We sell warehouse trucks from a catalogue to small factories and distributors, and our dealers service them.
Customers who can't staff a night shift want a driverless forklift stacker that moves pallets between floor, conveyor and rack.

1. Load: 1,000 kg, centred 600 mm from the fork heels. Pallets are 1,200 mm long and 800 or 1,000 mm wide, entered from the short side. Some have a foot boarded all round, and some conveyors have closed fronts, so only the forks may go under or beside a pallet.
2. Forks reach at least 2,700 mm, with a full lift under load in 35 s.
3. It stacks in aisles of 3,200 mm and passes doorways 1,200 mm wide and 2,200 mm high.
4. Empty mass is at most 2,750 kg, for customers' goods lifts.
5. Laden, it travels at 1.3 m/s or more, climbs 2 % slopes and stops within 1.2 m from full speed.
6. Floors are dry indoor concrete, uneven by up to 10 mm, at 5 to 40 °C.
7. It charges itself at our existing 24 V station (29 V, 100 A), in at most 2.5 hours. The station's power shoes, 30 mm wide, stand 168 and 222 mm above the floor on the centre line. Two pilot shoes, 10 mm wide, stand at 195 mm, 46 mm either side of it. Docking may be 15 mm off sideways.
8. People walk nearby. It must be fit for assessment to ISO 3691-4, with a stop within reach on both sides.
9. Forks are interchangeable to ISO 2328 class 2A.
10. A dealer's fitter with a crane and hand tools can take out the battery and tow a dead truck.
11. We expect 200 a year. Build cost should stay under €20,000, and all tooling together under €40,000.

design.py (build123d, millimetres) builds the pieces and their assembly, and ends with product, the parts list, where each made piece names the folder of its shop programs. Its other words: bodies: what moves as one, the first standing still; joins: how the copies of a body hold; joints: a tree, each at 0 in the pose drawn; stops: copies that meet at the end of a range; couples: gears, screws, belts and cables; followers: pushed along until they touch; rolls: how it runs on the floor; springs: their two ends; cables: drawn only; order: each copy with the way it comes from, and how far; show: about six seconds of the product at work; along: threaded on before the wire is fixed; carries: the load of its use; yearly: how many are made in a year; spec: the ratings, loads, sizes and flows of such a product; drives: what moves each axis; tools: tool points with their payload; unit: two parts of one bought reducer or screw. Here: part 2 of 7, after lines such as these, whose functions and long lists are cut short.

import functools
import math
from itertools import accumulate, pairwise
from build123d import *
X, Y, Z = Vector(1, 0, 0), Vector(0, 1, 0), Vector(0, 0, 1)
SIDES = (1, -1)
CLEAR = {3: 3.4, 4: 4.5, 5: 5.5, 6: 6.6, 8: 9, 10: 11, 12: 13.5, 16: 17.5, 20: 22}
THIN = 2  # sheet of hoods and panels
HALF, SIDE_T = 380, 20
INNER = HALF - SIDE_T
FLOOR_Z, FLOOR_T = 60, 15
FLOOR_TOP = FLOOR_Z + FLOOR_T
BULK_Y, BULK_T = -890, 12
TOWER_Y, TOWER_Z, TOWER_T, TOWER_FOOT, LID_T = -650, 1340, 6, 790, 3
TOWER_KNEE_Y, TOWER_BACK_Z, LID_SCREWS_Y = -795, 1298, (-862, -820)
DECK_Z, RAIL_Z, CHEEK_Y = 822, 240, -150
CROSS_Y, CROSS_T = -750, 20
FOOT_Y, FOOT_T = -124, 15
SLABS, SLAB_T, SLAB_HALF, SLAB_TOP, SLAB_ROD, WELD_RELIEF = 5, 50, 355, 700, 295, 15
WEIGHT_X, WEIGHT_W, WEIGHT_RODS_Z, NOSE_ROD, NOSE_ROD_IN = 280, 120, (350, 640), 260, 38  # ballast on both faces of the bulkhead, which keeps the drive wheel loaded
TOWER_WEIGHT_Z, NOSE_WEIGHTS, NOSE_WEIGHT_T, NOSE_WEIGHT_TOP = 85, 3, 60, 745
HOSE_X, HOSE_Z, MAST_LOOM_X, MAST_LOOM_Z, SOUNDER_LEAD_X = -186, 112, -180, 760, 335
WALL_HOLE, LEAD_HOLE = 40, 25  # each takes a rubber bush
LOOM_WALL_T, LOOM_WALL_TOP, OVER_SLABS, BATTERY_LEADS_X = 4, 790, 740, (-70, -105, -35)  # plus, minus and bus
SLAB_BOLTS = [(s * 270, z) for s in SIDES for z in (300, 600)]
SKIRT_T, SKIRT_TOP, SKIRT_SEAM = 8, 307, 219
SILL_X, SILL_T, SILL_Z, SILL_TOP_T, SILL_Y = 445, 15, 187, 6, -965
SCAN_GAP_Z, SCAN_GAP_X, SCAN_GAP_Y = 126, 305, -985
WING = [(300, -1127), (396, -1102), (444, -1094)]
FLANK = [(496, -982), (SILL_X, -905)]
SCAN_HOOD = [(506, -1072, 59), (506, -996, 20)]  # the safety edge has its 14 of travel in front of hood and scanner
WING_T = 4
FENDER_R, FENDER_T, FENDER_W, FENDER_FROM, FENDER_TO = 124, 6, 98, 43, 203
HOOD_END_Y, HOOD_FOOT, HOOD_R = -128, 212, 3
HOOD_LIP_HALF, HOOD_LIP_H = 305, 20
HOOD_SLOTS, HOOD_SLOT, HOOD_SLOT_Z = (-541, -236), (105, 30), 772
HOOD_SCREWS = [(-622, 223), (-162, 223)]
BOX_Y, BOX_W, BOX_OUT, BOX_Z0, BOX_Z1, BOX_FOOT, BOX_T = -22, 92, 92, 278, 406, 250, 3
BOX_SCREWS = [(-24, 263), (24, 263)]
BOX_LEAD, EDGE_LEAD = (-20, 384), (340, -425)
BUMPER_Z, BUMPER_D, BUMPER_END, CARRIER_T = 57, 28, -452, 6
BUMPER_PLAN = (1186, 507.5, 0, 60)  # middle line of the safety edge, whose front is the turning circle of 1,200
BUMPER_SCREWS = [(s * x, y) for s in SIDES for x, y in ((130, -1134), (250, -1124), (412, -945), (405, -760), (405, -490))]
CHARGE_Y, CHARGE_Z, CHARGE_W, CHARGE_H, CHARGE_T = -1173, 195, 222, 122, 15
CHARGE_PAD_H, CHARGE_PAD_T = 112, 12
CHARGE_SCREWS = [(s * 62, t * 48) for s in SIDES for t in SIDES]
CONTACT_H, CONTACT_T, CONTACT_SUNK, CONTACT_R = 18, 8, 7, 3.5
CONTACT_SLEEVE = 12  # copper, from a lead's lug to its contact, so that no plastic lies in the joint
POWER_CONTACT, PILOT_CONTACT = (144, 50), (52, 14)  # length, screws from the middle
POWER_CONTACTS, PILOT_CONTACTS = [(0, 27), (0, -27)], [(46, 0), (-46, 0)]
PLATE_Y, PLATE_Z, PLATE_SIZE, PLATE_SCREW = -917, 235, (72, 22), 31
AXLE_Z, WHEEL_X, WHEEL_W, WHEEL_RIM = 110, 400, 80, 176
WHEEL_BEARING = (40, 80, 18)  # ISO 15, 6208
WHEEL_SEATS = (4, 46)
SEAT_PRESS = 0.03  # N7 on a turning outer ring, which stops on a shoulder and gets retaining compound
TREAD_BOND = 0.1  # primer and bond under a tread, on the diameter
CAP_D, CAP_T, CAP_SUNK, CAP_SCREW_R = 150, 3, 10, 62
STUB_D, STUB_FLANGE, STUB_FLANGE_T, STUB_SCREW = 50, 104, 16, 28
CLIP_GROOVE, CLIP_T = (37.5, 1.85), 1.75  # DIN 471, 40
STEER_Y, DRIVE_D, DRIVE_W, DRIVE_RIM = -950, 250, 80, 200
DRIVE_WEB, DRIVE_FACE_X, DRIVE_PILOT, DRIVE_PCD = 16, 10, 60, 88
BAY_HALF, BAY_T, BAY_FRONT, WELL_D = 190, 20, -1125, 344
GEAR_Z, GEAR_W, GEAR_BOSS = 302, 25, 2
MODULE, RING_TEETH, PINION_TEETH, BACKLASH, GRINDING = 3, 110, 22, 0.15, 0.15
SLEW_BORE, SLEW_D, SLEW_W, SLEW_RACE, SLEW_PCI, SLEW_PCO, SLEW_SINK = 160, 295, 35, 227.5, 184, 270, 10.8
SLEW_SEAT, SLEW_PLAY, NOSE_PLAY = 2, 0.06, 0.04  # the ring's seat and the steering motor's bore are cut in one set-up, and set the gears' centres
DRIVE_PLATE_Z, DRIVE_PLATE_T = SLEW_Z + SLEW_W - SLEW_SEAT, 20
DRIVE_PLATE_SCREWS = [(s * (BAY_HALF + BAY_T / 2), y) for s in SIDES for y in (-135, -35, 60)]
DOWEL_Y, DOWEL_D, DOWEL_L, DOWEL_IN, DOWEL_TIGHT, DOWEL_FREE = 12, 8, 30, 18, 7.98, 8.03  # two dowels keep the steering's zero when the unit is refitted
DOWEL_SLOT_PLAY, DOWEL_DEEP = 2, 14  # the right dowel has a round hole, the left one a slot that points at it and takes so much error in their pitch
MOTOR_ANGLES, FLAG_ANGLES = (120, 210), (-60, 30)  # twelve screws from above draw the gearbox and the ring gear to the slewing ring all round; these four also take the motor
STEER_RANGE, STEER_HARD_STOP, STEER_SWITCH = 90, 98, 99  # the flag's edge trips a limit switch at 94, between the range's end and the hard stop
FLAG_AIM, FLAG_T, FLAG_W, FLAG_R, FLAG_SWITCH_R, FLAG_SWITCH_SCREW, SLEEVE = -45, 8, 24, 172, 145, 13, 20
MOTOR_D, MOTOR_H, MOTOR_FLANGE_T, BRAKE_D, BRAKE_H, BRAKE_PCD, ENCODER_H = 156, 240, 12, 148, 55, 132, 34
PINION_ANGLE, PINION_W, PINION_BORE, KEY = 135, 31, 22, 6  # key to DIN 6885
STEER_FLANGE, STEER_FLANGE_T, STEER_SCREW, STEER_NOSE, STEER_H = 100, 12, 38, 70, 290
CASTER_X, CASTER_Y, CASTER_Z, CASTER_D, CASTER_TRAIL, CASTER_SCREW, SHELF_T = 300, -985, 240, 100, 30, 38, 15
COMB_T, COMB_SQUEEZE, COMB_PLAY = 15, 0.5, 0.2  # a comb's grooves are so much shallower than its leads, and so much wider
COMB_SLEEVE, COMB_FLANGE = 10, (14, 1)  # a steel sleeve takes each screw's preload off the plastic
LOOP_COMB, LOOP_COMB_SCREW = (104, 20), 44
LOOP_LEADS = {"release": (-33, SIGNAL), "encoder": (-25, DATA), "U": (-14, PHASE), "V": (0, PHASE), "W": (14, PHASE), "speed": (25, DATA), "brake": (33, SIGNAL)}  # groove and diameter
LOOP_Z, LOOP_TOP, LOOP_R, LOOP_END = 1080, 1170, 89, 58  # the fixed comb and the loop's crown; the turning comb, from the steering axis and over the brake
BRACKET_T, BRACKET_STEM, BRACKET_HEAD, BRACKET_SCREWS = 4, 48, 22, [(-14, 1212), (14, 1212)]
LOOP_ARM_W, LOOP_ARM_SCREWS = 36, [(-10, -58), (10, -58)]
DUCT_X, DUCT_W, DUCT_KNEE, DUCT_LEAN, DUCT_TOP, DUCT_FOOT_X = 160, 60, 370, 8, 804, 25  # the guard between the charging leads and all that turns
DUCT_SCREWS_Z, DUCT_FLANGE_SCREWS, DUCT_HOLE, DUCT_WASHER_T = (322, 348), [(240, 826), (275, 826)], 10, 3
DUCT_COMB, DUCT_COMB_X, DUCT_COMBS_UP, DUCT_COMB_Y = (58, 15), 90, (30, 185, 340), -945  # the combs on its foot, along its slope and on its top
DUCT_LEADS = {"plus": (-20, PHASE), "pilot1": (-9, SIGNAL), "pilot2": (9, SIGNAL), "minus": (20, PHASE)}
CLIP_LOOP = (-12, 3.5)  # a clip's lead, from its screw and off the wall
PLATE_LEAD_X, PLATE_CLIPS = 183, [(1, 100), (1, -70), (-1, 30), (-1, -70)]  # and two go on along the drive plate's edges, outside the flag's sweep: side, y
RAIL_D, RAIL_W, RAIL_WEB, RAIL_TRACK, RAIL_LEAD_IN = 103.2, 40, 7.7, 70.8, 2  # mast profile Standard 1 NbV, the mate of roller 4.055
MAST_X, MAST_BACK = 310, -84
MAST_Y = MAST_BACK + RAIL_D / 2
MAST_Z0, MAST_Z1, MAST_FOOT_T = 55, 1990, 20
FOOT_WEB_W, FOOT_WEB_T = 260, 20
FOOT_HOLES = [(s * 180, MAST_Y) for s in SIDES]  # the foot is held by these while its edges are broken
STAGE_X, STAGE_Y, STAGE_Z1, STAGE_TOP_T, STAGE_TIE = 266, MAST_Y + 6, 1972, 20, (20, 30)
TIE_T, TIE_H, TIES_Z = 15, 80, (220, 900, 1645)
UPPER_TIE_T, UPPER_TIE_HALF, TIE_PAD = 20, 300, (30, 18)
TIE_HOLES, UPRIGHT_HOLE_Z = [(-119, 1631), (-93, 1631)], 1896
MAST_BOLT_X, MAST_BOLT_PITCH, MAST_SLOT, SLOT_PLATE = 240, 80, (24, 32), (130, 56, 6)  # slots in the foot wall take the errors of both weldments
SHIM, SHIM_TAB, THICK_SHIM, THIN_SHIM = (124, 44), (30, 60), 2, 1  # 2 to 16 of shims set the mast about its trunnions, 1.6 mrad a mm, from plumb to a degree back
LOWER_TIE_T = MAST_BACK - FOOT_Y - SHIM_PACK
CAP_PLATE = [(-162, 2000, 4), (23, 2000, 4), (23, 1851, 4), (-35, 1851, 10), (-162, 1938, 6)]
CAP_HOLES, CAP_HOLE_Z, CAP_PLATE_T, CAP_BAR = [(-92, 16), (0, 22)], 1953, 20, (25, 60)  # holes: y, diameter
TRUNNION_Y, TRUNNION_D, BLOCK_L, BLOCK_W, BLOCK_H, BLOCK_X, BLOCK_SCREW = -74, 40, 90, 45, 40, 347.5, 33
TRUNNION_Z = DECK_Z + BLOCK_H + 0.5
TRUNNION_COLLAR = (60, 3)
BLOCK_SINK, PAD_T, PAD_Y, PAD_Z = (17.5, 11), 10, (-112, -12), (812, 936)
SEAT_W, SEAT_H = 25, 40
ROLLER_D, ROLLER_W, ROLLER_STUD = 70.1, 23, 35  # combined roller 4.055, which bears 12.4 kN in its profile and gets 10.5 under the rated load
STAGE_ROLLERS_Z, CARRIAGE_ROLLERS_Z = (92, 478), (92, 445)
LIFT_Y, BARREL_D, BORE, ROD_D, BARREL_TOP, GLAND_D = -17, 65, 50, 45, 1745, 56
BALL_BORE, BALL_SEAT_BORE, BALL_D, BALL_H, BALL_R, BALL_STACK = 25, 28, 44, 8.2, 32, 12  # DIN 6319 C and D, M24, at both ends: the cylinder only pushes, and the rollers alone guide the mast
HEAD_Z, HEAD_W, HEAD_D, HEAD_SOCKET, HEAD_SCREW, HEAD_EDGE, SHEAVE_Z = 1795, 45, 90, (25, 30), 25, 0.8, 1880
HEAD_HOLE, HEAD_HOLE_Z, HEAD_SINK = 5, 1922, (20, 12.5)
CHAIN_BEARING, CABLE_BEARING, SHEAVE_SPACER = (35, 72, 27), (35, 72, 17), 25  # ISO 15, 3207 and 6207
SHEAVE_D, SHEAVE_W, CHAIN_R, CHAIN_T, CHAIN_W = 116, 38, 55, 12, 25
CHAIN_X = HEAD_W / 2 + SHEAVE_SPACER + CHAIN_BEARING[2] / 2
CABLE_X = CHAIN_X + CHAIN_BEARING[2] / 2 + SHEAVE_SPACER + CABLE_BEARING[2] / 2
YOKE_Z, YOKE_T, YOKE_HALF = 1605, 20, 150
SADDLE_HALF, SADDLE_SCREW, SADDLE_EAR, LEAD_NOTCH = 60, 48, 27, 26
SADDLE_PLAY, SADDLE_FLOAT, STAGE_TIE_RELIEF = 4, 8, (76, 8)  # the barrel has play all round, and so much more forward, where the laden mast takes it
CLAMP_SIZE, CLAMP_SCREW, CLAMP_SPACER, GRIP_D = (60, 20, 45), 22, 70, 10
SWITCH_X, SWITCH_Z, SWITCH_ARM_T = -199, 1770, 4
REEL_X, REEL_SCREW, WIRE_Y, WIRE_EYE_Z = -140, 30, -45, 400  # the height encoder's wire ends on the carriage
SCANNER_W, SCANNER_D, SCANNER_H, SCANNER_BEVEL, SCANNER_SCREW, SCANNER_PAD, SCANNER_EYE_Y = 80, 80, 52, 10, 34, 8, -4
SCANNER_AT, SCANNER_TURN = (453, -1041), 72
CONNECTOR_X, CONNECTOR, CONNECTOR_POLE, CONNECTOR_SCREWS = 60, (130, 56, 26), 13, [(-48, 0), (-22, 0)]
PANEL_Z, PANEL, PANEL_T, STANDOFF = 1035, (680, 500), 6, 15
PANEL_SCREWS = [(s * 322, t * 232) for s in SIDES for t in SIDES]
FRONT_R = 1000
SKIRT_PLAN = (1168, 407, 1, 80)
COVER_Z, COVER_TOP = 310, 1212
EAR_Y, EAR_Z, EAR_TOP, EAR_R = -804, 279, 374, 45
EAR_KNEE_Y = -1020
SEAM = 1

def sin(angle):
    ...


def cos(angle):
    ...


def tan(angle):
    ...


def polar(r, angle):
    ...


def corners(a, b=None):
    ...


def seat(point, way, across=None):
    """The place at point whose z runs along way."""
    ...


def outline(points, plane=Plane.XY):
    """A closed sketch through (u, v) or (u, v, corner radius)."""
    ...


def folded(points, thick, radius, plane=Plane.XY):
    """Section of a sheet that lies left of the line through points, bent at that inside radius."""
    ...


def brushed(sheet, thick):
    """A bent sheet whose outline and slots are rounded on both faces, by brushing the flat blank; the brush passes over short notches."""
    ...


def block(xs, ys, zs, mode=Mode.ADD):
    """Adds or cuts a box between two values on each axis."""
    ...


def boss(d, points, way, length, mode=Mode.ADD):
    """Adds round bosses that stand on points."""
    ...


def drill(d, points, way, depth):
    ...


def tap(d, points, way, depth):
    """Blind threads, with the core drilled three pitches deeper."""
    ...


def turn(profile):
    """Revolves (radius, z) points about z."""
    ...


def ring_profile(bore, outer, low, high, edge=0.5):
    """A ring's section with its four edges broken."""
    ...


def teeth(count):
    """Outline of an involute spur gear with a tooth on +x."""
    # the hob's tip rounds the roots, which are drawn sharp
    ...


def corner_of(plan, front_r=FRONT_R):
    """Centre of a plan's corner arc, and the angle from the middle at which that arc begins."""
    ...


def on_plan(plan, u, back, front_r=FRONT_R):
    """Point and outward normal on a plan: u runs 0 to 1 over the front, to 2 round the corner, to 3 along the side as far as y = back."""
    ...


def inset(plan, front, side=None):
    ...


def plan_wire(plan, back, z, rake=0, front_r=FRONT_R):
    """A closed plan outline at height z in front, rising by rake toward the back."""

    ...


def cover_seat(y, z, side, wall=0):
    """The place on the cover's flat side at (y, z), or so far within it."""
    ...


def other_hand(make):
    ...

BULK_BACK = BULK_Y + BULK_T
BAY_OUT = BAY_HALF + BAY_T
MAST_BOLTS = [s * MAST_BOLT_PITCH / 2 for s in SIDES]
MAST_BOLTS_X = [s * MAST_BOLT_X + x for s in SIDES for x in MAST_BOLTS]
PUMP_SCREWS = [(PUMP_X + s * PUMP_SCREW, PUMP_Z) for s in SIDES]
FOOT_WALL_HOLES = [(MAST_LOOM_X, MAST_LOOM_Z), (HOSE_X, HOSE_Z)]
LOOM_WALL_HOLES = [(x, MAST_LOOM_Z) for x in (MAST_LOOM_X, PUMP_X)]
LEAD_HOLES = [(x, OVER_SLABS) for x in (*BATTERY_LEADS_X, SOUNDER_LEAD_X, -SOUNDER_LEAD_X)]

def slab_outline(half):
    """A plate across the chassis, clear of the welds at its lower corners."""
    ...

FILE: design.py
def make_loom_wall():
    """Stands on the cross wall and carries the leads that leave the tower over the slabs."""
    with BuildPart() as wall:
        block((-INNER, INNER), (-LOOM_WALL_T, 0), (SLAB_TOP, LOOM_WALL_TOP))
        drill(WALL_HOLE, [(x, 0, z) for x, z in LOOM_WALL_HOLES], -Y, LOOM_WALL_T)
        drill(LEAD_HOLE, [(x, 0, z) for x, z in LEAD_HOLES], -Y, LOOM_WALL_T)
    return wall.part


def make_counterweight():
    with BuildPart() as slab:
        extrude(slab_outline(SLAB_HALF), -SLAB_T)
        drill(CLEAR[20], [(x, 0, z) for x, z in SLAB_BOLTS], Y, SLAB_T)
        drill(80, [(0, 0, SLAB_TOP - 100)], Y, SLAB_T)  # for the crane's hook
        tap(6, [(CONNECTOR_X + x, SLAB_T / 2, SLAB_TOP) for x, y in CONNECTOR_SCREWS], -Z, 12)
    return slab.part


def make_tower_weight():
    """Hangs on the bulkhead's back, clear of the floor's welds, and takes the rods of the nose weights."""
    with BuildPart() as weight:
        block((-WEIGHT_W / 2, WEIGHT_W / 2), (0, WEIGHT_W), (TOWER_WEIGHT_Z, SLAB_TOP))
        tap(20, [(0, 0, z) for z in WEIGHT_RODS_Z], Y, NOSE_ROD_IN + 4)
        tap(12, [(0, WEIGHT_W / 2, SLAB_TOP)], -Z, 24)  # for a lifting eye
    return weight.part


def make_nose_weight():
    with BuildPart() as weight:
        block((-WEIGHT_W / 2, WEIGHT_W / 2), (-NOSE_WEIGHT_T, 0), (CASTER_Z + SHELF_T, NOSE_WEIGHT_TOP))
        drill(CLEAR[20], [(0, 0, z) for z in WEIGHT_RODS_Z], -Y, NOSE_WEIGHT_T)
    return weight.part


def make_foot_wall():
    with BuildPart() as wall:
        block((-INNER, INNER), (-FOOT_T, 0), (FLOOR_TOP, DECK_Z))
        drill(56, [(x, 0, z) for x, z in SLAB_BOLTS], -Y, FOOT_T)  # the slabs' tie rods and the socket for their nuts pass here
        drill(WALL_HOLE, [(x, 0, z) for x, z in FOOT_WALL_HOLES], -Y, FOOT_T)
        drill(10, [(x, 0, z) for x, z in PUMP_SCREWS], -Y, FOOT_T)
        drill(LEAD_HOLE, [(s * SOUNDER_LEAD_X, 0, BOX_LEAD[1]) for s in SIDES], -Y, FOOT_T)
        with BuildSketch(Plane.XZ), Locations(*[(x, TIES_Z[0]) for x in MAST_BOLTS_X]):
            RectangleRounded(*MAST_SLOT, 8)
        extrude(amount=FOOT_T, mode=Mode.SUBTRACT)
    return wall.part


def make_tower_wall():
    with BuildPart() as wall:
        block((-INNER, INNER), (-TOWER_T, 0), (TOWER_FOOT, TOWER_BACK_Z - 1))
        drill(CLEAR[6], [(x, 0, PANEL_Z + z) for x, z in PANEL_SCREWS], -Y, TOWER_T)
    return wall.part


def tower_lid_blank():
    with BuildPart() as lid:
        extrude(folded([(BULK_BACK + 1, 0), (TOWER_KNEE_Y, 0), (TOWER_Y, TOWER_BACK_Z - TOWER_Z + 0.5)], LID_T, LID_T, Plane.YZ), HALF, both=True)
        drill(CLEAR[6], [(s * (HALF - SIDE_T / 2), y, 0) for s in SIDES for y in LID_SCREWS_Y], Z, LID_T)
    return lid.part


def make_tower_lid():
    return brushed(tower_lid_blank(), LID_T)


def make_bay_wall():
    with BuildPart() as wall:
        block((-BAY_T / 2, BAY_T / 2), (BAY_FRONT, CROSS_Y), (FLOOR_TOP, DRIVE_PLATE_Z))
        tap(12, [(0, STEER_Y + y, DRIVE_PLATE_Z) for x, y in DRIVE_PLATE_SCREWS if x > 0], -Z, 24)
        drill(DOWEL_TIGHT, [(0, STEER_Y + DOWEL_Y, DRIVE_PLATE_Z)], -Z, DOWEL_IN + 4)
        tap(6, [(0, BAY_FRONT, z) for z in DUCT_SCREWS_Z], Y, 14)
    return wall.part


def make_caster_shelf():
    """Welded from below; the nose weights stand on it."""
    with BuildPart() as shelf:
        block((BAY_OUT - CASTER_X, CASTER_X - BAY_OUT - 20), (-65, BULK_Y - CASTER_Y), (0, SHELF_T))
        drill(8, [(*p, 0) for p in corners(CASTER_SCREW)], Z, SHELF_T)
    return shelf.part


def make_trunnion_seat():
    with BuildPart() as piece:
        block((-SEAT_W / 2, SEAT_W / 2), (-BLOCK_L / 2, BLOCK_L / 2), (-SEAT_H, 0))
        drill(10, [(0, s * BLOCK_SCREW, 0) for s in SIDES], -Z, SEAT_H)
    return piece.part


SEAM_ANGLE = math.degrees(math.asin(SKIRT_SEAM / FRONT_R))
WINDOW_ANGLE = math.degrees(math.asin((CHARGE_W / 2 + 0.3) / (FRONT_R - SKIRT_T)))


def skirt_line():
    """The outer face of a skirt corner in plan: from the seam, by the point where its two flats meet, to its end."""
    x, y, begin = corner_of(SKIRT_PLAN)
    start = Vector(SKIRT_SEAM + 0.5, FRONT_R * (1 - cos(SEAM_ANGLE)) - SKIRT_PLAN[0])
    end, to_corner = on_plan(SKIRT_PLAN, 3, EAR_Y)[0], Vector(x, y) - start
    way = to_corner.normalized().rotate(Axis.Z, -math.degrees(math.asin(SKIRT_PLAN[3] / to_corner.length)))
    side = Vector(sin(SKIRT_PLAN[2]), cos(SKIRT_PLAN[2]))
    meet = start + way * ((end - start).cross(side).Z / way.cross(side).Z)
    return [(p.X, p.Y) for p in (start, meet, end)]


def scan_gap():
    """The ends of the gap that a corner scanner looks through, and the way that the skirt runs at each."""
    start, meet, end = [Vector(p) for p in skirt_line()]
    front, side = (meet - start).normalized(), (end - meet).normalized()
    return start + front * (SCAN_GAP_X - start.X), end + side * (SCAN_GAP_Y - end.Y), front, side


GAP_FROM, GAP_TO = scan_gap()[:2]
RECESS_L = round((GAP_TO - GAP_FROM).length) - 2


def skirt_corner():
    """The right one. Its gap lets the scanner's beam out and the scanner's plug in."""
    a, b, front, side = scan_gap()
    meet = Vector(skirt_line()[1])
    gap = [a - Z.cross(front) * 20, meet + Vector(30, -30), b - Z.cross(side) * 20, b + Z.cross(side) * 40, a + Z.cross(front) * 40]
    with BuildPart() as skirt:
        extrude(folded(skirt_line(), SKIRT_T, SKIRT_PLAN[3] - SKIRT_T, Plane.XY.offset(FLOOR_TOP)), SKIRT_TOP - FLOOR_TOP)
        extrude(outline([(p.X, p.Y) for p in gap]), SILL_Z, mode=Mode.SUBTRACT)
        drop = COVER_Z - EAR_Z
        extrude(outline([(EAR_KNEE_Y, SKIRT_TOP), (2 * EAR_Y - EAR_KNEE_Y, SKIRT_TOP - 2 * drop), (EAR_Y, SKIRT_TOP + drop)], Plane.YZ), 500, mode=Mode.SUBTRACT)
    return skirt.part


RATING_PLATE = cover_seat(PLATE_Y, PLATE_Z, 1) * Rot(0, 0, 90)
PLATE_SCREWS = [(s * PLATE_SCREW, 0) for s in SIDES]


def make_skirt_right():
    with BuildPart() as skirt:
        add(brushed(skirt_corner(), SKIRT_T))
        with Locations(*[RATING_PLATE * Pos(p) for p in PLATE_SCREWS]):
            Cylinder(1.5, 3 * SKIRT_T, mode=Mode.SUBTRACT)
    return skirt.part


def make_skirt_left():
    return brushed(other_hand(skirt_corner), SKIRT_T)


def make_skirt_middle():
    """Rolled about its origin."""
    with BuildPart() as skirt:
        with BuildSketch(Plane.XY.offset(FLOOR_TOP)):
            Circle(FRONT_R)
            Circle(FRONT_R - SKIRT_T, mode=Mode.SUBTRACT)
            Polygon((0, 0), polar(2 * FRONT_R, -90 - SEAM_ANGLE), polar(2 * FRONT_R, SEAM_ANGLE - 90), align=None, mode=Mode.INTERSECT)
        extrude(amount=SKIRT_TOP - FLOOR_TOP)
        extrude(outline([(0, 0), polar(2 * FRONT_R, -90 - WINDOW_ANGLE), polar(2 * FRONT_R, WINDOW_ANGLE - 90)], Plane.XY.offset(CHARGE_Z)), CHARGE_PAD_H / 2 + 0.1, both=True, mode=Mode.SUBTRACT)
    return brushed(skirt.part, SKIRT_T)


def make_skirt_spacer():
    with BuildPart() as piece:
        block((-10, 10), (-20, 0), (FLOOR_TOP, EAR_Z - 6))
    return piece.part


def make_charging_pad():
    with BuildPart() as pad:
        with BuildSketch():
            Rectangle(CHARGE_W, CHARGE_PAD_H)
            RectangleRounded(POWER_CONTACT[0], 78, 8, mode=Mode.SUBTRACT)
        extrude(amount=-CHARGE_PAD_T)
        drill(6, [(*p, 0) for p in CHARGE_SCREWS], -Z, CHARGE_PAD_T)
    return pad.part


CONTACTS = [(at, POWER_CONTACT) for at in POWER_CONTACTS] + [(at, PILOT_CONTACT) for at in PILOT_CONTACTS]
CONTACT_SCREWS = [(x + s * size[1], y) for (x, y), size in CONTACTS for s in SIDES]
CHARGE_SINK = (13, 8)


def make_charging_plate():
    with BuildPart() as plate:
        with BuildSketch():
            RectangleRounded(CHARGE_W, CHARGE_H, 4)
        extrude(amount=CHARGE_T)
        with BuildSketch(Plane.XY.offset(CHARGE_T)):
            for at, size in CONTACTS:
                with Locations(at):
                    RectangleRounded(size[0] + 0.6, CONTACT_H + 0.6, CONTACT_R)
        extrude(amount=-CONTACT_SUNK, mode=Mode.SUBTRACT)
        drill(CLEAR[6], [(*p, 0) for p in CHARGE_SCREWS], Z, CHARGE_T)
        drill(CONTACT_SLEEVE + 0.4, [(*p, 0) for p in CONTACT_SCREWS], Z, CHARGE_T)
        drill(CHARGE_SINK[0], [(*p, CHARGE_T) for p in CHARGE_SCREWS], -Z, CHARGE_SINK[1])
    return plate.part


def contact(length, screw):
    with BuildPart() as bar:
        with BuildSketch():
            RectangleRounded(length, CONTACT_H, CONTACT_R)
        extrude(amount=CONTACT_T)
        drill(6, [(s * screw, 0, 0) for s in SIDES], Z, CONTACT_T)
    return bar.part


def make_power_contact():
    return contact(*POWER_CONTACT)


def make_pilot_contact():
    return contact(*PILOT_CONTACT)


def make_rating_plate():
    with BuildPart() as plate:
        with BuildSketch():
            RectangleRounded(*PLATE_SIZE, 2)
        extrude(amount=1)
        drill(CLEAR[3], [(*p, 0) for p in PLATE_SCREWS], Z, 1)
    return plate.part


SCANNER_SEATS = [Pos(s * SCANNER_AT[0], SCANNER_AT[1], SILL_Z - SCANNER_PAD) * Rot(0, 0, s * SCANNER_TURN) * Rot(0, 180, 0) for s in SIDES]
SCANNER_SCREWS = [(s * SCANNER_SCREW, 0) for s in SIDES]


def make_sill_top():
    """Closes the sill and goes on as the hood over the corner scanner."""
    start, meet, end = skirt_line()
    fender = -math.sqrt(FENDER_R**2 - (SILL_Z - AXLE_Z) ** 2) - 0.1
    rim = [(HALF, fender), (HALF, WING[0][1] + 60), (WING[0][0], WING[0][1] + 60), *WING, *SCAN_HOOD, FLANK[1], (SILL_X, fender)]
    with BuildPart() as top:
        extrude(outline(rim), SILL_TOP_T)
        extrude(outline([start, (*meet, SKIRT_PLAN[3] - 0.2), end, (0, end[1])]), SILL_TOP_T, mode=Mode.SUBTRACT)
        drill(CLEAR[5], [(SCANNER_SEATS[0] * Pos(p)).position - Z * SCANNER_SEATS[0].position.Z for p in SCANNER_SCREWS], Z, SILL_TOP_T)
    return top.part


def make_sill_wall():
    with BuildPart() as wall:
        block((-SILL_T / 2, SILL_T / 2), (SILL_Y, -60), (FLOOR_Z, SILL_Z))
        drill(2 * FENDER_R + 0.2, [(-SILL_T, 0, AXLE_Z)], X, 2 * SILL_T)
    return wall.part


WING_H = SILL_Z - SCAN_GAP_Z


def make_scanner_wing():
    with BuildPart() as wing:
        extrude(folded(WING, WING_T, WING_T + 1), WING_H / 2, both=True)
    return wing.part


def make_scanner_flank():
    with BuildPart() as flank:
        extrude(folded([FLANK[0], (FLANK[1][0] + 4, FLANK[1][1] - 6)], WING_T, 0), WING_H / 2, both=True)
    return flank.part


def make_scanner_recess():
    with BuildPart() as wall:
        block((-RECESS_L / 2, RECESS_L / 2), (-WING_T, 0), (FLOOR_TOP, SCAN_GAP_Z - 1))
    return wall.part


def make_scanner_shim():
    with BuildPart() as shim:
        with BuildSketch():
            RectangleRounded(SCANNER_W + 4, SCANNER_D - 30, 6)
        extrude(amount=-SCANNER_PAD)
        drill(CLEAR[5], [(*p, 0) for p in SCANNER_SCREWS], -Z, SCANNER_PAD)
    return shim.part


def make_fender():
    with BuildPart() as fender:
        with BuildSketch(Plane.YZ):
            Circle(FENDER_R)
            Circle(FENDER_R - FENDER_T, mode=Mode.SUBTRACT)
            Polygon((0, 0), *[polar(3 * FENDER_R, a) for a in (FENDER_FROM, 120, FENDER_TO)], align=None, mode=Mode.INTERSECT)
        extrude(amount=FENDER_W / 2, both=True)
    return fender.part


def battery_hood_blank():
    out, top, lip = HALF + THIN, DECK_Z + THIN, HOOD_END_Y + HOOD_R + 2 * THIN
    with BuildPart() as hood:
        extrude(folded([(out, HOOD_FOOT), (out, top), (-out, top), (-out, HOOD_FOOT)], THIN, HOOD_R, Plane.XZ.offset(-HOOD_END_Y)), HOOD_END_Y - TOWER_Y - SEAM)
        with BuildSketch(Plane.YZ):
            with Locations(*[(y, HOOD_SLOT_Z) for y in HOOD_SLOTS]):
                RectangleRounded(*HOOD_SLOT, 12)
            with Locations(*[(y, z - 10) for y, z in HOOD_SCREWS]):
                SlotCenterToCenter(20, CLEAR[6], 90)
        extrude(amount=out, both=True, mode=Mode.SUBTRACT)
        extrude(folded([(HOOD_END_Y - THIN, DECK_Z), (lip, DECK_Z), (lip, DECK_Z + HOOD_LIP_H)], THIN, HOOD_R, Plane.YZ), HOOD_LIP_HALF, both=True)
    return hood.part


def make_battery_hood():
    return brushed(battery_hood_blank(), THIN)


def make_box_plate():
    with BuildPart() as plate:
        extrude(outline([(s * BOX_W / 2, z, 2) for s, z in ((-1, BOX_FOOT), (1, BOX_FOOT), (1, BOX_Z1), (-1, BOX_Z1))]), BOX_T)
        drill(CLEAR[6], [(*p, 0) for p in BOX_SCREWS], Z, BOX_T)
        drill(LEAD_HOLE + 1, [(s * BOX_LEAD[0], BOX_LEAD[1], 0) for s in SIDES], Z, BOX_T)
    return plate.part


def make_side_box():
    half, bend = BOX_W / 2, 2 * THIN
    with BuildPart() as box:
        extrude(folded([(half, BOX_T), (half, BOX_OUT), (-half, BOX_OUT), (-half, BOX_T)], THIN, THIN, Plane.XZ.offset(-BOX_Z0)), BOX_Z0 + bend - BOX_Z1)
        extrude(folded([(BOX_Z1, BOX_T), (BOX_Z1, BOX_OUT), (BOX_Z0, BOX_OUT)], THIN, THIN, Plane.YZ), half - bend - 0.5, both=True)
    return box.part


def bumper_wire(margin):
    return plan_wire(inset(BUMPER_PLAN, margin), BUMPER_END, 0, front_r=BUMPER_PLAN[0] - margin)


def make_bumper_carrier():
    with BuildPart() as carrier:
        extrude(Face(bumper_wire(0)), CARRIER_T, dir=-Z)
        extrude(Face(plan_wire((1124, 388, 0, 20), BUMPER_END + 10, 0, front_r=2400)), CARRIER_T, dir=-Z, mode=Mode.SUBTRACT)
        drill(WELL_D, [(0, STEER_Y, 0)], -Z, CARRIER_T)
        drill(CLEAR[8], [(*p, 0) for p in BUMPER_SCREWS], -Z, CARRIER_T)
    return carrier.part


# ---------------------------------------------------------------- Wheels

STUB_SEAT = WHEEL_X - HALF + WHEEL_SEATS[0]
STUB_CLIP = WHEEL_X - HALF + WHEEL_SEATS[1] + WHEEL_BEARING[2]
CAP_SCREWS = [polar(CAP_SCREW_R, 90 + 120 * k) for k in range(3)]
DRIVE_SCREWS = [polar(DRIVE_PCD / 2, 90 + 72 * k) for k in range(5)]


def make_stub_axle():
    spigot, flange, journal, groove, end = STUB_D / 2, STUB_FLANGE / 2, WHEEL_BEARING[0] / 2, CLIP_GROOVE[0] / 2, STUB_CLIP + 5
    with BuildPart() as axle:
        turn([(0, 1 - SIDE_T), (spigot - 1, 1 - SIDE_T), (spigot, 2 - SIDE_T), (spigot, 0), (flange - 1, 0), (flange, 1), (flange, STUB_FLANGE_T - 1), (flange - 1, STUB_FLANGE_T), (spigot - 1, STUB_FLANGE_T), (spigot - 1, STUB_SEAT), (journal, STUB_SEAT),
              (journal, STUB_CLIP), (groove, STUB_CLIP), (groove, STUB_CLIP + CLIP_GROOVE[1]), (journal, STUB_CLIP + CLIP_GROOVE[1]), (journal, end - 1), (journal - 1, end), (0, end)])
        drill(12, [(*p, 0) for p in corners(STUB_SCREW)], Z, STUB_FLANGE_T)
    return axle.part


def make_wheel_hub():
    rim, bore, face = (WHEEL_RIM - TREAD_BOND) / 2, (WHEEL_BEARING[1] - SEAT_PRESS) / 2, WHEEL_W - CAP_SUNK
    shoulder = WHEEL_SEATS[0] + WHEEL_BEARING[2]
    with BuildPart() as hub:
        turn([(bore + 1, 0), (rim - 1, 0), (rim, 1), (rim, WHEEL_W - 1), (rim - 1, WHEEL_W), (rim - 4, WHEEL_W), (CAP_D / 2 + 1, face + 2), (CAP_D / 2 + 1, face), (bore + 1, face), (bore, face - 1),
              (bore, WHEEL_SEATS[1]), (bore - 4, WHEEL_SEATS[1]), (bore - 4, shoulder), (bore, shoulder), (bore, 1)])
        tap(5, [(*p, face) for p in CAP_SCREWS], -Z, 12)
    return hub.part


def spacer(bore, outer, length):
    with BuildPart() as sleeve:
        turn(ring_profile(bore, outer, 0, length))
    return sleeve.part


def make_wheel_spacer():
    return spacer(WHEEL_BEARING[0] + 0.3, 48, WHEEL_SEATS[1] - WHEEL_SEATS[0] - WHEEL_BEARING[2])


def make_wheel_cap():
    with BuildPart() as cap:
        boss(CAP_D, [(0, 0, 0)], Z, CAP_T)
        drill(CLEAR[5], [(*p, 0) for p in CAP_SCREWS], Z, CAP_T)
    return cap.part


def make_drive_hub():
    """z is the wheel's axis, and points at the gearbox."""
    rim, half, pilot, back = (DRIVE_RIM - TREAD_BOND) / 2, DRIVE_W / 2, DRIVE_PILOT / 2, DRIVE_FACE_X - DRIVE_WEB
    with BuildPart() as hub:
        turn([(rim - 12, -half), (rim - 1, -half), (rim, 1 - half), (rim, half - 1), (rim - 1, half), (rim - 12, half), (rim - 22, DRIVE_FACE_X), (pilot + 1, DRIVE_FACE_X), (pilot, DRIVE_FACE_X - 1),
              (pilot, back + 1), (pilot + 1, back), (rim - 22, back)])
        drill(CLEAR[12], [(*p, back) for p in DRIVE_SCREWS], Z, DRIVE_WEB)
    return hub.part


# ---------------------------------------------------------------- Steering, built about the steering axis

PINION_AT = polar(MODULE * (RING_TEETH + PINION_TEETH) / 2, PINION_ANGLE)
PINION_Z = GEAR_Z - 3
SLEW_SCREWS = [polar(SLEW_PCO / 2, 30 * k) for k in range(12)]
INNER_ANGLES = range(-60, 300, 30)
INNER_HOLES = [polar(SLEW_PCI / 2, a) for a in INNER_ANGLES]
GEARBOX_SCREWS = [polar(SLEW_PCI / 2, a) for a in INNER_ANGLES if a not in MOTOR_ANGLES + FLAG_ANGLES]
MOTOR_SCREWS = [polar(SLEW_PCI / 2, a) for a in MOTOR_ANGLES]
STEER_SCREWS = [(PINION_AT[0] + x, PINION_AT[1] + y) for x, y in corners(STEER_SCREW)]
KEYWAY_TOP = PINION_BORE / 2 + 2.8
FLAG_SCREWS = [polar(SLEW_PCI / 2, a) for a in FLAG_ANGLES]
HARD_STOPS = [polar(FLAG_R, FLAG_AIM + s * (STEER_HARD_STOP + math.degrees(math.asin((FLAG_W + SLEEVE) / 2 / FLAG_R)))) for s in SIDES]
FLAG_SWITCHES = [Rot(0, 0, FLAG_AIM + turned - 90) * Pos(0, FLAG_SWITCH_R) for turned in (STEER_SWITCH, 0, -STEER_SWITCH)]
FLAG_SWITCH_SCREWS = [(s * FLAG_SWITCH_SCREW, 0) for s in SIDES]
DOWELS = [(s * (BAY_HALF + BAY_T / 2), DOWEL_Y) for s in SIDES]
DOWEL_SLOT = (DOWEL_FREE + 2 * DOWEL_SLOT_PLAY, DOWEL_FREE)
CLIPS_ON_PLATE = [seat((s * (PLATE_LEAD_X + CLIP_LOOP[0]), y, DRIVE_PLATE_T), Z, Y * s) for s, y in PLATE_CLIPS]


def drive_plate_blank(stock=0):
    with BuildPart() as plate:
        extrude(outline([(x, y, 15) for x, y in ((-BAY_OUT, -162), (BAY_OUT, -162), (BAY_OUT, CROSS_Y - STEER_Y - 4), (-BAY_OUT, CROSS_Y - STEER_Y - 4))]), DRIVE_PLATE_T)
        drill(SLEW_RACE + 16.5, [(0, 0, 0)], Z, DRIVE_PLATE_T)
        drill(STEER_NOSE + NOSE_PLAY - 2 * stock, [(*PINION_AT, 0)], Z, DRIVE_PLATE_T)
        drill(10, [(*p, 0) for p in SLEW_SCREWS + HARD_STOPS], Z, DRIVE_PLATE_T)
        tap(4, [(place * Pos(*p, DRIVE_PLATE_T)).position for place in FLAG_SWITCHES for p in FLAG_SWITCH_SCREWS], -Z, 10)
        drill(8, [(*p, 0) for p in STEER_SCREWS], Z, DRIVE_PLATE_T)
        tap(6, [place.position for place in CLIPS_ON_PLATE], -Z, 13)
        with BuildSketch(), Locations(*[(x + math.copysign(10, x), y) for x, y in DRIVE_PLATE_SCREWS]):
            SlotCenterToCenter(20, 14.5)
        extrude(amount=DRIVE_PLATE_T, mode=Mode.SUBTRACT)
    return plate.part


SLEW_SEAT_R, SLEW_SEAT_EDGE = (SLEW_D + SLEW_PLAY) / 2, 0.5


def make_drive_plate():
    with BuildPart() as plate:
        add(drive_plate_blank())
        revolve(outline([(0, 0), (SLEW_SEAT_R + SLEW_SEAT_EDGE, 0), (SLEW_SEAT_R, SLEW_SEAT_EDGE), (SLEW_SEAT_R, SLEW_SEAT), (0, SLEW_SEAT)], Plane.XZ), Axis.Z, mode=Mode.SUBTRACT)
        drill(DOWEL_FREE, [(*DOWELS[0], 0)], Z, DOWEL_DEEP)
        with BuildSketch(), Locations(DOWELS[1]):
            SlotOverall(*DOWEL_SLOT)
        extrude(amount=DOWEL_DEEP, mode=Mode.SUBTRACT)
    return plate.part


def make_steering_flag():
    """Turns with the motor, over the home and limit switches and, beyond them, against the hard stops."""
    first, last = FLAG_ANGLES[0] - 10, FLAG_ANGLES[1] + 10
    with BuildPart() as flag:
        with BuildSketch():
            Circle(SLEW_PCI / 2 + 24)
            add(outline([(0, 0), *[polar(2 * FLAG_R, a) for a in (first, (first + last) / 2, last)]]), mode=Mode.INTERSECT)
            with Locations(Rot(0, 0, FLAG_AIM)):
                add(outline([(90, -FLAG_W), (FLAG_SWITCH_R - 5, -FLAG_W / 2), (FLAG_R + 8, -FLAG_W / 2, 4), (FLAG_R + 8, FLAG_W / 2, 4), (FLAG_SWITCH_R - 5, FLAG_W / 2), (90, FLAG_W)]))
            Circle(MOTOR_D / 2 + 1, mode=Mode.SUBTRACT)
        extrude(amount=FLAG_T)
        drill(CLEAR[10], [(*p, 0) for p in FLAG_SCREWS], Z, FLAG_T)
    return flag.part


LOOP_COMB_SCREWS = [(s * LOOP_COMB_SCREW, 0) for s in SIDES]


def comb(size, leads, screws):
    """Squeezes its leads, which run along y, onto a plate at z = 0."""
    long, high = size
    with BuildPart() as clamp:
        with BuildSketch(Plane.XZ):
            add(outline([(-long / 2, 0), (long / 2, 0), (long / 2, high, 1), (-long / 2, high, 1)]))
            for x, d in leads.values():
                with Locations((x, 0)):
                    SlotOverall(2 * (d - COMB_SQUEEZE), d + COMB_PLAY, 90, mode=Mode.SUBTRACT)
        extrude(amount=COMB_T / 2, both=True)
        drill(COMB_SLEEVE + COMB_PLAY, [(*p, 0) for p in screws], Z, high)
    return clamp.part

def comb_sleeve(high):
    body, flange, top = COMB_SLEEVE / 2, COMB_FLANGE[0] / 2, high + COMB_FLANGE[1]
    return revolved([(3.2, 0), (body - 0.3, 0), (body, 0.3), (body, high), (flange, high), (flange, top), (3.2, top)])


def make_loop_comb():
    return comb(LOOP_COMB, LOOP_LEADS, LOOP_COMB_SCREWS)


def make_guard_comb():
    return comb(DUCT_COMB, DUCT_LEADS, [(0, 0)])


def comb_head(stem, end):
    """Outline of a bar for a loop comb about the origin, on a stem that runs to y = end."""
    half, edge = LOOP_COMB[0] / 2, math.copysign(BRACKET_HEAD / 2, end)
    right = [(half, -edge, 4), (half, edge, 4), (stem / 2, edge, 5), (stem / 2, end)]
    return right + [(-p[0], *p[1:]) for p in right[::-1]]


def make_loom_bracket():
    """Hangs in the bulkhead's window and holds the fixed end of the drive unit's loop."""
    with BuildPart() as bracket:
        extrude(outline(comb_head(BRACKET_STEM, BRACKET_SCREWS[0][1] - LOOP_Z + 10)), -BRACKET_T)
        drill(6, [(*p, 0) for p in LOOP_COMB_SCREWS], -Z, BRACKET_T)
        drill(CLEAR[6], [(x, z - LOOP_Z, 0) for x, z in BRACKET_SCREWS], -Z, BRACKET_T)
    return bracket.part


LOOP_ARM_HEAD = seat((0, -LOOP_R, LOOP_END), -Y, X)


def make_loop_arm():
    """Stands on the brake and holds the loop's turning end, so that no steering move reaches a lug or an entry."""
    root = 3 * BRACKET_T
    with BuildPart() as arm:
        extrude(folded([(-LOOP_R, 2 * root), (-LOOP_R, 0), (LOOP_ARM_SCREWS[0][1] + 12, 0)], BRACKET_T, BRACKET_T, Plane.YZ), LOOP_ARM_W / 2, both=True)
        extrude(outline(comb_head(LOOP_ARM_W, root - LOOP_END), Plane(LOOP_ARM_HEAD)), -BRACKET_T)
        drill(6, [(x, -LOOP_R, LOOP_END) for x, y in LOOP_COMB_SCREWS], Y, BRACKET_T)
        drill(CLEAR[5], [(*p, 0) for p in LOOP_ARM_SCREWS], Z, BRACKET_T)
    return arm.part


DUCT_LINE = [(BAY_FRONT, CHARGE_Z), (BAY_FRONT, DUCT_KNEE), (BAY_FRONT + (DUCT_TOP - DUCT_KNEE) * tan(DUCT_LEAN), DUCT_TOP), (BULK_Y - 2 * BRACKET_T - 2, DUCT_TOP)]
DUCT_SLOPE = seat((DUCT_X, *DUCT_LINE[1]), (0, -cos(DUCT_LEAN), sin(DUCT_LEAN)), X)
DUCT_COMBS = [seat((DUCT_COMB_X, BAY_FRONT - BRACKET_T, CHARGE_Z), -Y, Z), *[DUCT_SLOPE * Pos(0, up, BRACKET_T) for up in DUCT_COMBS_UP], Pos(DUCT_X, DUCT_COMB_Y, DUCT_TOP + BRACKET_T)]
DUCT_SEATS = [(BAY_HALF + BAY_T / 2, BAY_FRONT - BRACKET_T, z) for z in DUCT_SCREWS_Z] + [(x, BULK_Y - BRACKET_T, z) for x, z in DUCT_FLANGE_SCREWS]


def make_lead_guard():
    """From the bulkhead round the drive unit to the charging plate; the leads lie on its outer face. Its wide holes take the chassis' errors."""
    inner, outer, root = DUCT_X - DUCT_W / 2, DUCT_X + DUCT_W / 2, DUCT_LINE[-1][0]
    (left, screw_z), (right, _) = DUCT_FLANGE_SCREWS
    low, high = CHARGE_Z - DUCT_W / 2, CHARGE_Z + DUCT_W / 2
    with BuildPart() as guard:
        extrude(folded(DUCT_LINE, BRACKET_T, 2 * BRACKET_T, Plane.YZ.offset(DUCT_X)), DUCT_W / 2, both=True)
        extrude(outline([(DUCT_FOOT_X, low, 6), (outer, low, 20), (outer, DUCT_SCREWS_Z[0] - 12), (BAY_OUT, DUCT_SCREWS_Z[0] - 12, 4), (BAY_OUT, DUCT_SCREWS_Z[1] + 12, 4), (inner, DUCT_SCREWS_Z[1] + 12),
                         (inner, high, 30), (DUCT_FOOT_X, high, 6)], Plane.XZ.offset(-BAY_FRONT)), BRACKET_T)
        extrude(outline([(inner, root), (inner, root - DUCT_W), (right + 15, root - DUCT_W, 30), (right + 15, root)], Plane.XY.offset(DUCT_TOP)), BRACKET_T)
        extrude(folded([DUCT_LINE[-1], (BULK_Y, DUCT_TOP), (BULK_Y, screw_z + 14)], BRACKET_T, BRACKET_T, Plane.YZ.offset(left - 15)), right - left + 30)
        drill(DUCT_HOLE, DUCT_SEATS, Y, BRACKET_T)
        for place in DUCT_COMBS:
            drill(6, [place.position], -place.z_axis.direction, BRACKET_T)
    return guard.part


def ring_gear_blank():
    with BuildPart() as blank:
        bore, tip, high = SLEW_BORE / 2, MODULE * (RING_TEETH + 2) / 2, GEAR_W + GEAR_BOSS
        turn([(bore + 1, 0), (tip - 0.5, 0), (tip, 0.5), (tip, GEAR_W - 0.5), (tip - 0.5, GEAR_W), (104, GEAR_W), (104, high), (bore + 1, high), (bore, high - 1), (bore, 1)])
    return blank.part


def make_ring_gear():
    with BuildPart() as gear:
        add(ring_gear_blank())
        extrude(teeth(RING_TEETH), 2 * GEAR_W, dir=Z, mode=Mode.INTERSECT)
        drill(CLEAR[10], [(*p, 0) for p in INNER_HOLES], Z, GEAR_W + GEAR_BOSS)
    return gear.part


def pinion_blank(stock=0):
    with BuildPart() as blank:
        bore, tip = PINION_BORE / 2 - stock, MODULE * (PINION_TEETH + 2) / 2
        turn(ring_profile(2 * bore, 2 * tip, 0, PINION_W, 0.5 + stock / 2))
    return blank.part


def make_pinion():
    with BuildPart() as gear:
        add(pinion_blank())
        extrude(teeth(PINION_TEETH), PINION_W, dir=Z, mode=Mode.INTERSECT)
        block((0, KEYWAY_TOP), (-KEY / 2, KEY / 2), (0, PINION_W), Mode.SUBTRACT)
    return gear.part


# ---------------------------------------------------------------- Mast

RAIL_FLANGE = (RAIL_D - RAIL_TRACK) / 2
STAGE_BACK, STAGE_FRONT = STAGE_Y - RAIL_D / 2, STAGE_Y + RAIL_D / 2
UPPER_TIE_Y = MAST_BACK - TIE_PAD[1]
STAGE_TIE_X = STAGE_X - RAIL_W / 2 - 3
ANCHOR_Y, LUG_Y = LIFT_Y - CHAIN_R, LIFT_Y + CHAIN_R
CLAMP_SCREWS = [(s * CLAMP_SCREW, 0) for s in SIDES]
PLUG_SCREW_Z, STAGE_TIE_Z = TIES_Z[2] + 6, MAST_Z0 + STAGE_TIE[1] / 2
SWITCH_SCREWS = [(SWITCH_X + s * 12, TIES_Z[2]) for s in SIDES]
REEL_SCREWS = [(0, s * REEL_SCREW) for s in SIDES]


def channel(low, high):
    """A length of mast profile, its back on x = 0 and its flanges toward -x, with a lead-in at each end of the track."""
    track, mouth = RAIL_TRACK / 2, RAIL_TRACK / 2 + RAIL_LEAD_IN
    side = [(mouth, low), (track, low + RAIL_LEAD_IN), (track, high - RAIL_LEAD_IN), (mouth, high)]
    block((-RAIL_W, 0), (-RAIL_D / 2, RAIL_D / 2), (low, high))
    extrude(outline(side + [(-y, z) for y, z in side[::-1]], Plane.YZ.offset(-RAIL_W)), RAIL_W - RAIL_WEB, mode=Mode.SUBTRACT)


def make_outer_upright_right():
    with BuildPart() as rail:
        channel(MAST_Z0, MAST_Z1)
        drill(12, [(0, 0, PLUG_SCREW_Z)], -X, RAIL_WEB)
        drill(8, [(-RAIL_W / 2, -RAIL_D / 2, UPRIGHT_HOLE_Z)], Y, 10)
    return rail.part


def make_outer_upright_left():
    return other_hand(make_outer_upright_right)


def make_inner_upright_right():
    with BuildPart() as rail:
        channel(MAST_Z0, STAGE_Z1)
        drill(ROLLER_STUD, [(0, MAST_Y - STAGE_Y, z) for z in STAGE_ROLLERS_Z], -X, RAIL_WEB)
        drill(10, [(STAGE_TIE_X - STAGE_X, RAIL_D / 2, STAGE_TIE_Z)], -Y, RAIL_FLANGE)
    return rail.part


def make_inner_upright_left():
    return other_hand(make_inner_upright_right)


def tie(half, thick):
    block((-half, half), (-thick, 0), (-TIE_H / 2, TIE_H / 2))


def make_lower_tie():
    with BuildPart() as bar:
        tie(MAST_X, LOWER_TIE_T)
        drill(16, [(x, 0, 0) for x in MAST_BOLTS_X], -Y, LOWER_TIE_T)
        tap(5, [(REEL_X + x, 0, z) for x, z in REEL_SCREWS], -Y, 12)
    return bar.part


def shim(thick):
    """Drops over two slackened bolts; its tab stands over the tie, inside the uprights."""
    (wide, high), (tab, top) = SHIM, SHIM_TAB
    with BuildPart() as piece:
        with BuildSketch():
            add(outline([(-wide / 2, -high / 2, 3), (wide / 2, -high / 2, 3), (wide / 2, high / 2, 3), (tab - wide / 2, high / 2, 3), (tab - wide / 2, top, 6), (-wide / 2, top, 6)]))
            with Locations(*[(x, -high / 2) for x in MAST_BOLTS]):
                SlotCenterToCenter(high, CLEAR[16], 90, mode=Mode.SUBTRACT)
        extrude(amount=thick / 2, both=True)
    return piece.part


def make_thick_shim():
    return shim(THICK_SHIM)


def make_thin_shim():
    return shim(THIN_SHIM)


def make_slot_plate():
    """Bridges two of the foot wall's slots under the bolts' heads."""
    with BuildPart() as plate:
        with BuildSketch():
            RectangleRounded(*SLOT_PLATE[:2], 6)
        extrude(amount=SLOT_PLATE[2])
        drill(CLEAR[16], [(x, 0, 0) for x in MAST_BOLTS], Z, SLOT_PLATE[2])
    return plate.part


def make_middle_tie():
    with BuildPart() as bar:
        tie(MAST_X, TIE_T)
    return bar.part


def make_upper_tie():
    with BuildPart() as bar:
        tie(UPPER_TIE_HALF, UPPER_TIE_T)
        drill(6, [(x, 0, z - TIES_Z[2]) for x, z in SWITCH_SCREWS], -Y, UPPER_TIE_T)
        drill(5, [(x, -UPPER_TIE_T, z - TIES_Z[2]) for x, z in TIE_HOLES], Y, 10)
    return bar.part


def make_tie_pad():
    """Stands the upper tie off the uprights, which leaves the anchors' nuts room for a spanner."""
    with BuildPart() as pad:
        tie(TIE_PAD[0] / 2, TIE_PAD[1])
    return pad.part


def make_mast_foot():
    with BuildPart() as foot:
        extrude(outline([(s * (MAST_X + 10), y, 8) for s, y in ((-1, MAST_BACK - FOOT_WEB_T - 12), (1, MAST_BACK - FOOT_WEB_T - 12), (1, 44), (-1, 44))]), -MAST_FOOT_T)
        drill(BALL_BORE, [(0, LIFT_Y, 0)], -Z, MAST_FOOT_T)
        drill(CLEAR[6], [(*p, 0) for p in FOOT_HOLES], -Z, MAST_FOOT_T)
    return foot.part


def make_foot_web():
    """Hangs the middle of the mast's foot, where the cylinder stands, on the lower tie."""
    with BuildPart() as web:
        block((-FOOT_WEB_W / 2, FOOT_WEB_W / 2), (-FOOT_WEB_T, 0), (MAST_Z0, TIES_Z[0] - TIE_H / 2))
    return web.part


def make_cap_plate():
    with BuildPart() as plate:
        extrude(outline(CAP_PLATE, Plane.YZ), CAP_PLATE_T / 2, both=True)
        for y, d in CAP_HOLES:
            drill(d, [(-CAP_PLATE_T / 2, y, CAP_HOLE_Z)], X, CAP_PLATE_T)
    return plate.part


def make_cap_bar():
    with BuildPart() as bar:
        block((-MAST_X, MAST_X), (0, CAP_BAR[0]), (-CAP_BAR[1], 0))
    return bar.part


SADDLE_D = BARREL_D + 2 * SADDLE_PLAY


def make_yoke():
    """Carries the chains' anchors and the leads' tensioners, and goes round the cylinder without touching it, as a catch."""
    front, floor = ANCHOR_Y + 20, ANCHOR_Y - 8
    notch = [(CABLE_X + LEAD_NOTCH / 2, front, 2), (CABLE_X + LEAD_NOTCH / 2, floor, 5), (CABLE_X - LEAD_NOTCH / 2, floor, 5), (CABLE_X - LEAD_NOTCH / 2, front, 2)]
    right = [(YOKE_HALF, UPPER_TIE_Y), (YOKE_HALF, front, 8), *notch, (SADDLE_HALF, front, 8), (SADDLE_HALF, LIFT_Y)]
    with BuildPart() as yoke:
        extrude(outline(right + [(-p[0], *p[1:]) for p in right[::-1]]), YOKE_T)
        drill(SADDLE_D, [(0, LIFT_Y, 0)], Z, YOKE_T)
        drill(CLEAR[12], [(s * CHAIN_X, ANCHOR_Y, 0) for s in SIDES], Z, YOKE_T)
        drill(6, [(s * CABLE_X + x, ANCHOR_Y, 0) for s in SIDES for x, y in CLAMP_SCREWS], Z, YOKE_T)
        tap(8, [(s * SADDLE_SCREW, LIFT_Y, YOKE_T / 2) for s in SIDES], -Y, 16)
    return yoke.part


def make_yoke_cap():
    """Closes the saddle. With it off and the carriage chained up, the cylinder comes out forward."""
    right = [(SADDLE_HALF, 0), (SADDLE_HALF, SADDLE_EAR, 2), (SADDLE_SCREW - 7, SADDLE_EAR), (22, SADDLE_FLOAT + SADDLE_D / 2 + 10, 10)]
    with BuildPart() as cap:
        extrude(outline(right + [(-p[0], *p[1:]) for p in right[::-1]]), YOKE_T)
        with BuildSketch():
            SlotCenterToCenter(2 * SADDLE_FLOAT, SADDLE_D, 90)
        extrude(amount=YOKE_T, mode=Mode.SUBTRACT)
        drill(CLEAR[8], [(s * SADDLE_SCREW, 0, YOKE_T / 2) for s in SIDES], Y, SADDLE_EAR)
    return cap.part


def make_trunnion_pad():
    """The trunnion goes through it and is welded on both faces before the pad is welded to the upright."""
    with BuildPart() as pad:
        extrude(outline([(y, z, 6) for y, z in ((PAD_Y[0], PAD_Z[0]), (PAD_Y[1], PAD_Z[0]), (PAD_Y[1], PAD_Z[1]), (PAD_Y[0], PAD_Z[1]))], Plane.YZ), PAD_T / 2, both=True)
        drill(TRUNNION_D + 0.2, [(-PAD_T / 2, TRUNNION_Y, TRUNNION_Z)], X, PAD_T)
    return pad.part


TRUNNION_L = BLOCK_X + BLOCK_W / 2 - MAST_X + 1


def make_trunnion():
    with BuildPart() as pin:
        r, collar, face = TRUNNION_D / 2, TRUNNION_COLLAR[0] / 2, PAD_T + TRUNNION_COLLAR[1]
        turn([(0, 0), (r - 3, 0), (r, 3), (r, PAD_T), (collar, PAD_T), (collar, face - 0.5), (collar - 0.5, face), (r, face), (r, TRUNNION_L - 1), (r - 1, TRUNNION_L), (0, TRUNNION_L)])
    return pin.part


def make_trunnion_block():
    """Half of a split block, about the trunnion's axis z; the screws draw two halves onto the pin."""
    with BuildPart() as half:
        block((-BLOCK_L / 2, BLOCK_L / 2), (0.5, BLOCK_H + 0.5), (-BLOCK_W / 2, BLOCK_W / 2))
        Cylinder(TRUNNION_D / 2, BLOCK_W, mode=Mode.SUBTRACT)
        drill(CLEAR[10], [(s * BLOCK_SCREW, 0, 0) for s in SIDES], Y, 2 * BLOCK_H)
        drill(BLOCK_SINK[0], [(s * BLOCK_SCREW, BLOCK_H + 0.5, 0) for s in SIDES], -Y, BLOCK_SINK[1])
    return half.part


def make_stage_top():
    with BuildPart() as plate:
        extrude(outline([(x, STAGE_Y + y, 3) for x, y in ((-STAGE_X, -RAIL_D / 2), (STAGE_X, -RAIL_D / 2), (STAGE_X, RAIL_D / 2 + 8), (-STAGE_X, RAIL_D / 2 + 8))]), STAGE_TOP_T)
        drill(CLEAR[12], [(0, LIFT_Y + s * HEAD_SCREW, 0) for s in SIDES], Z, STAGE_TOP_T)
        drill(HEAD_SINK[0], [(0, LIFT_Y + s * HEAD_SCREW, STAGE_TOP_T) for s in SIDES], -Z, HEAD_SINK[1])
    return plate.part


def make_stage_tie():
    with BuildPart() as bar:
        block((-STAGE_X, STAGE_X), (0, STAGE_TIE[0]), (0, STAGE_TIE[1]))
        drill(CLEAR[10], [(s * STAGE_TIE_X, 0, STAGE_TIE[1] / 2) for s in SIDES], Y, STAGE_TIE[0])
        block((-STAGE_TIE_RELIEF[0] / 2, STAGE_TIE_RELIEF[0] / 2), (0, STAGE_TIE_RELIEF[1]), (0, STAGE_TIE[1]), Mode.SUBTRACT)
    return bar.part


HEAD_BORE = CHAIN_BEARING[0] + 0.03
KEEPER_Z = HEAD_Z + HEAD_SOCKET[1] / 2
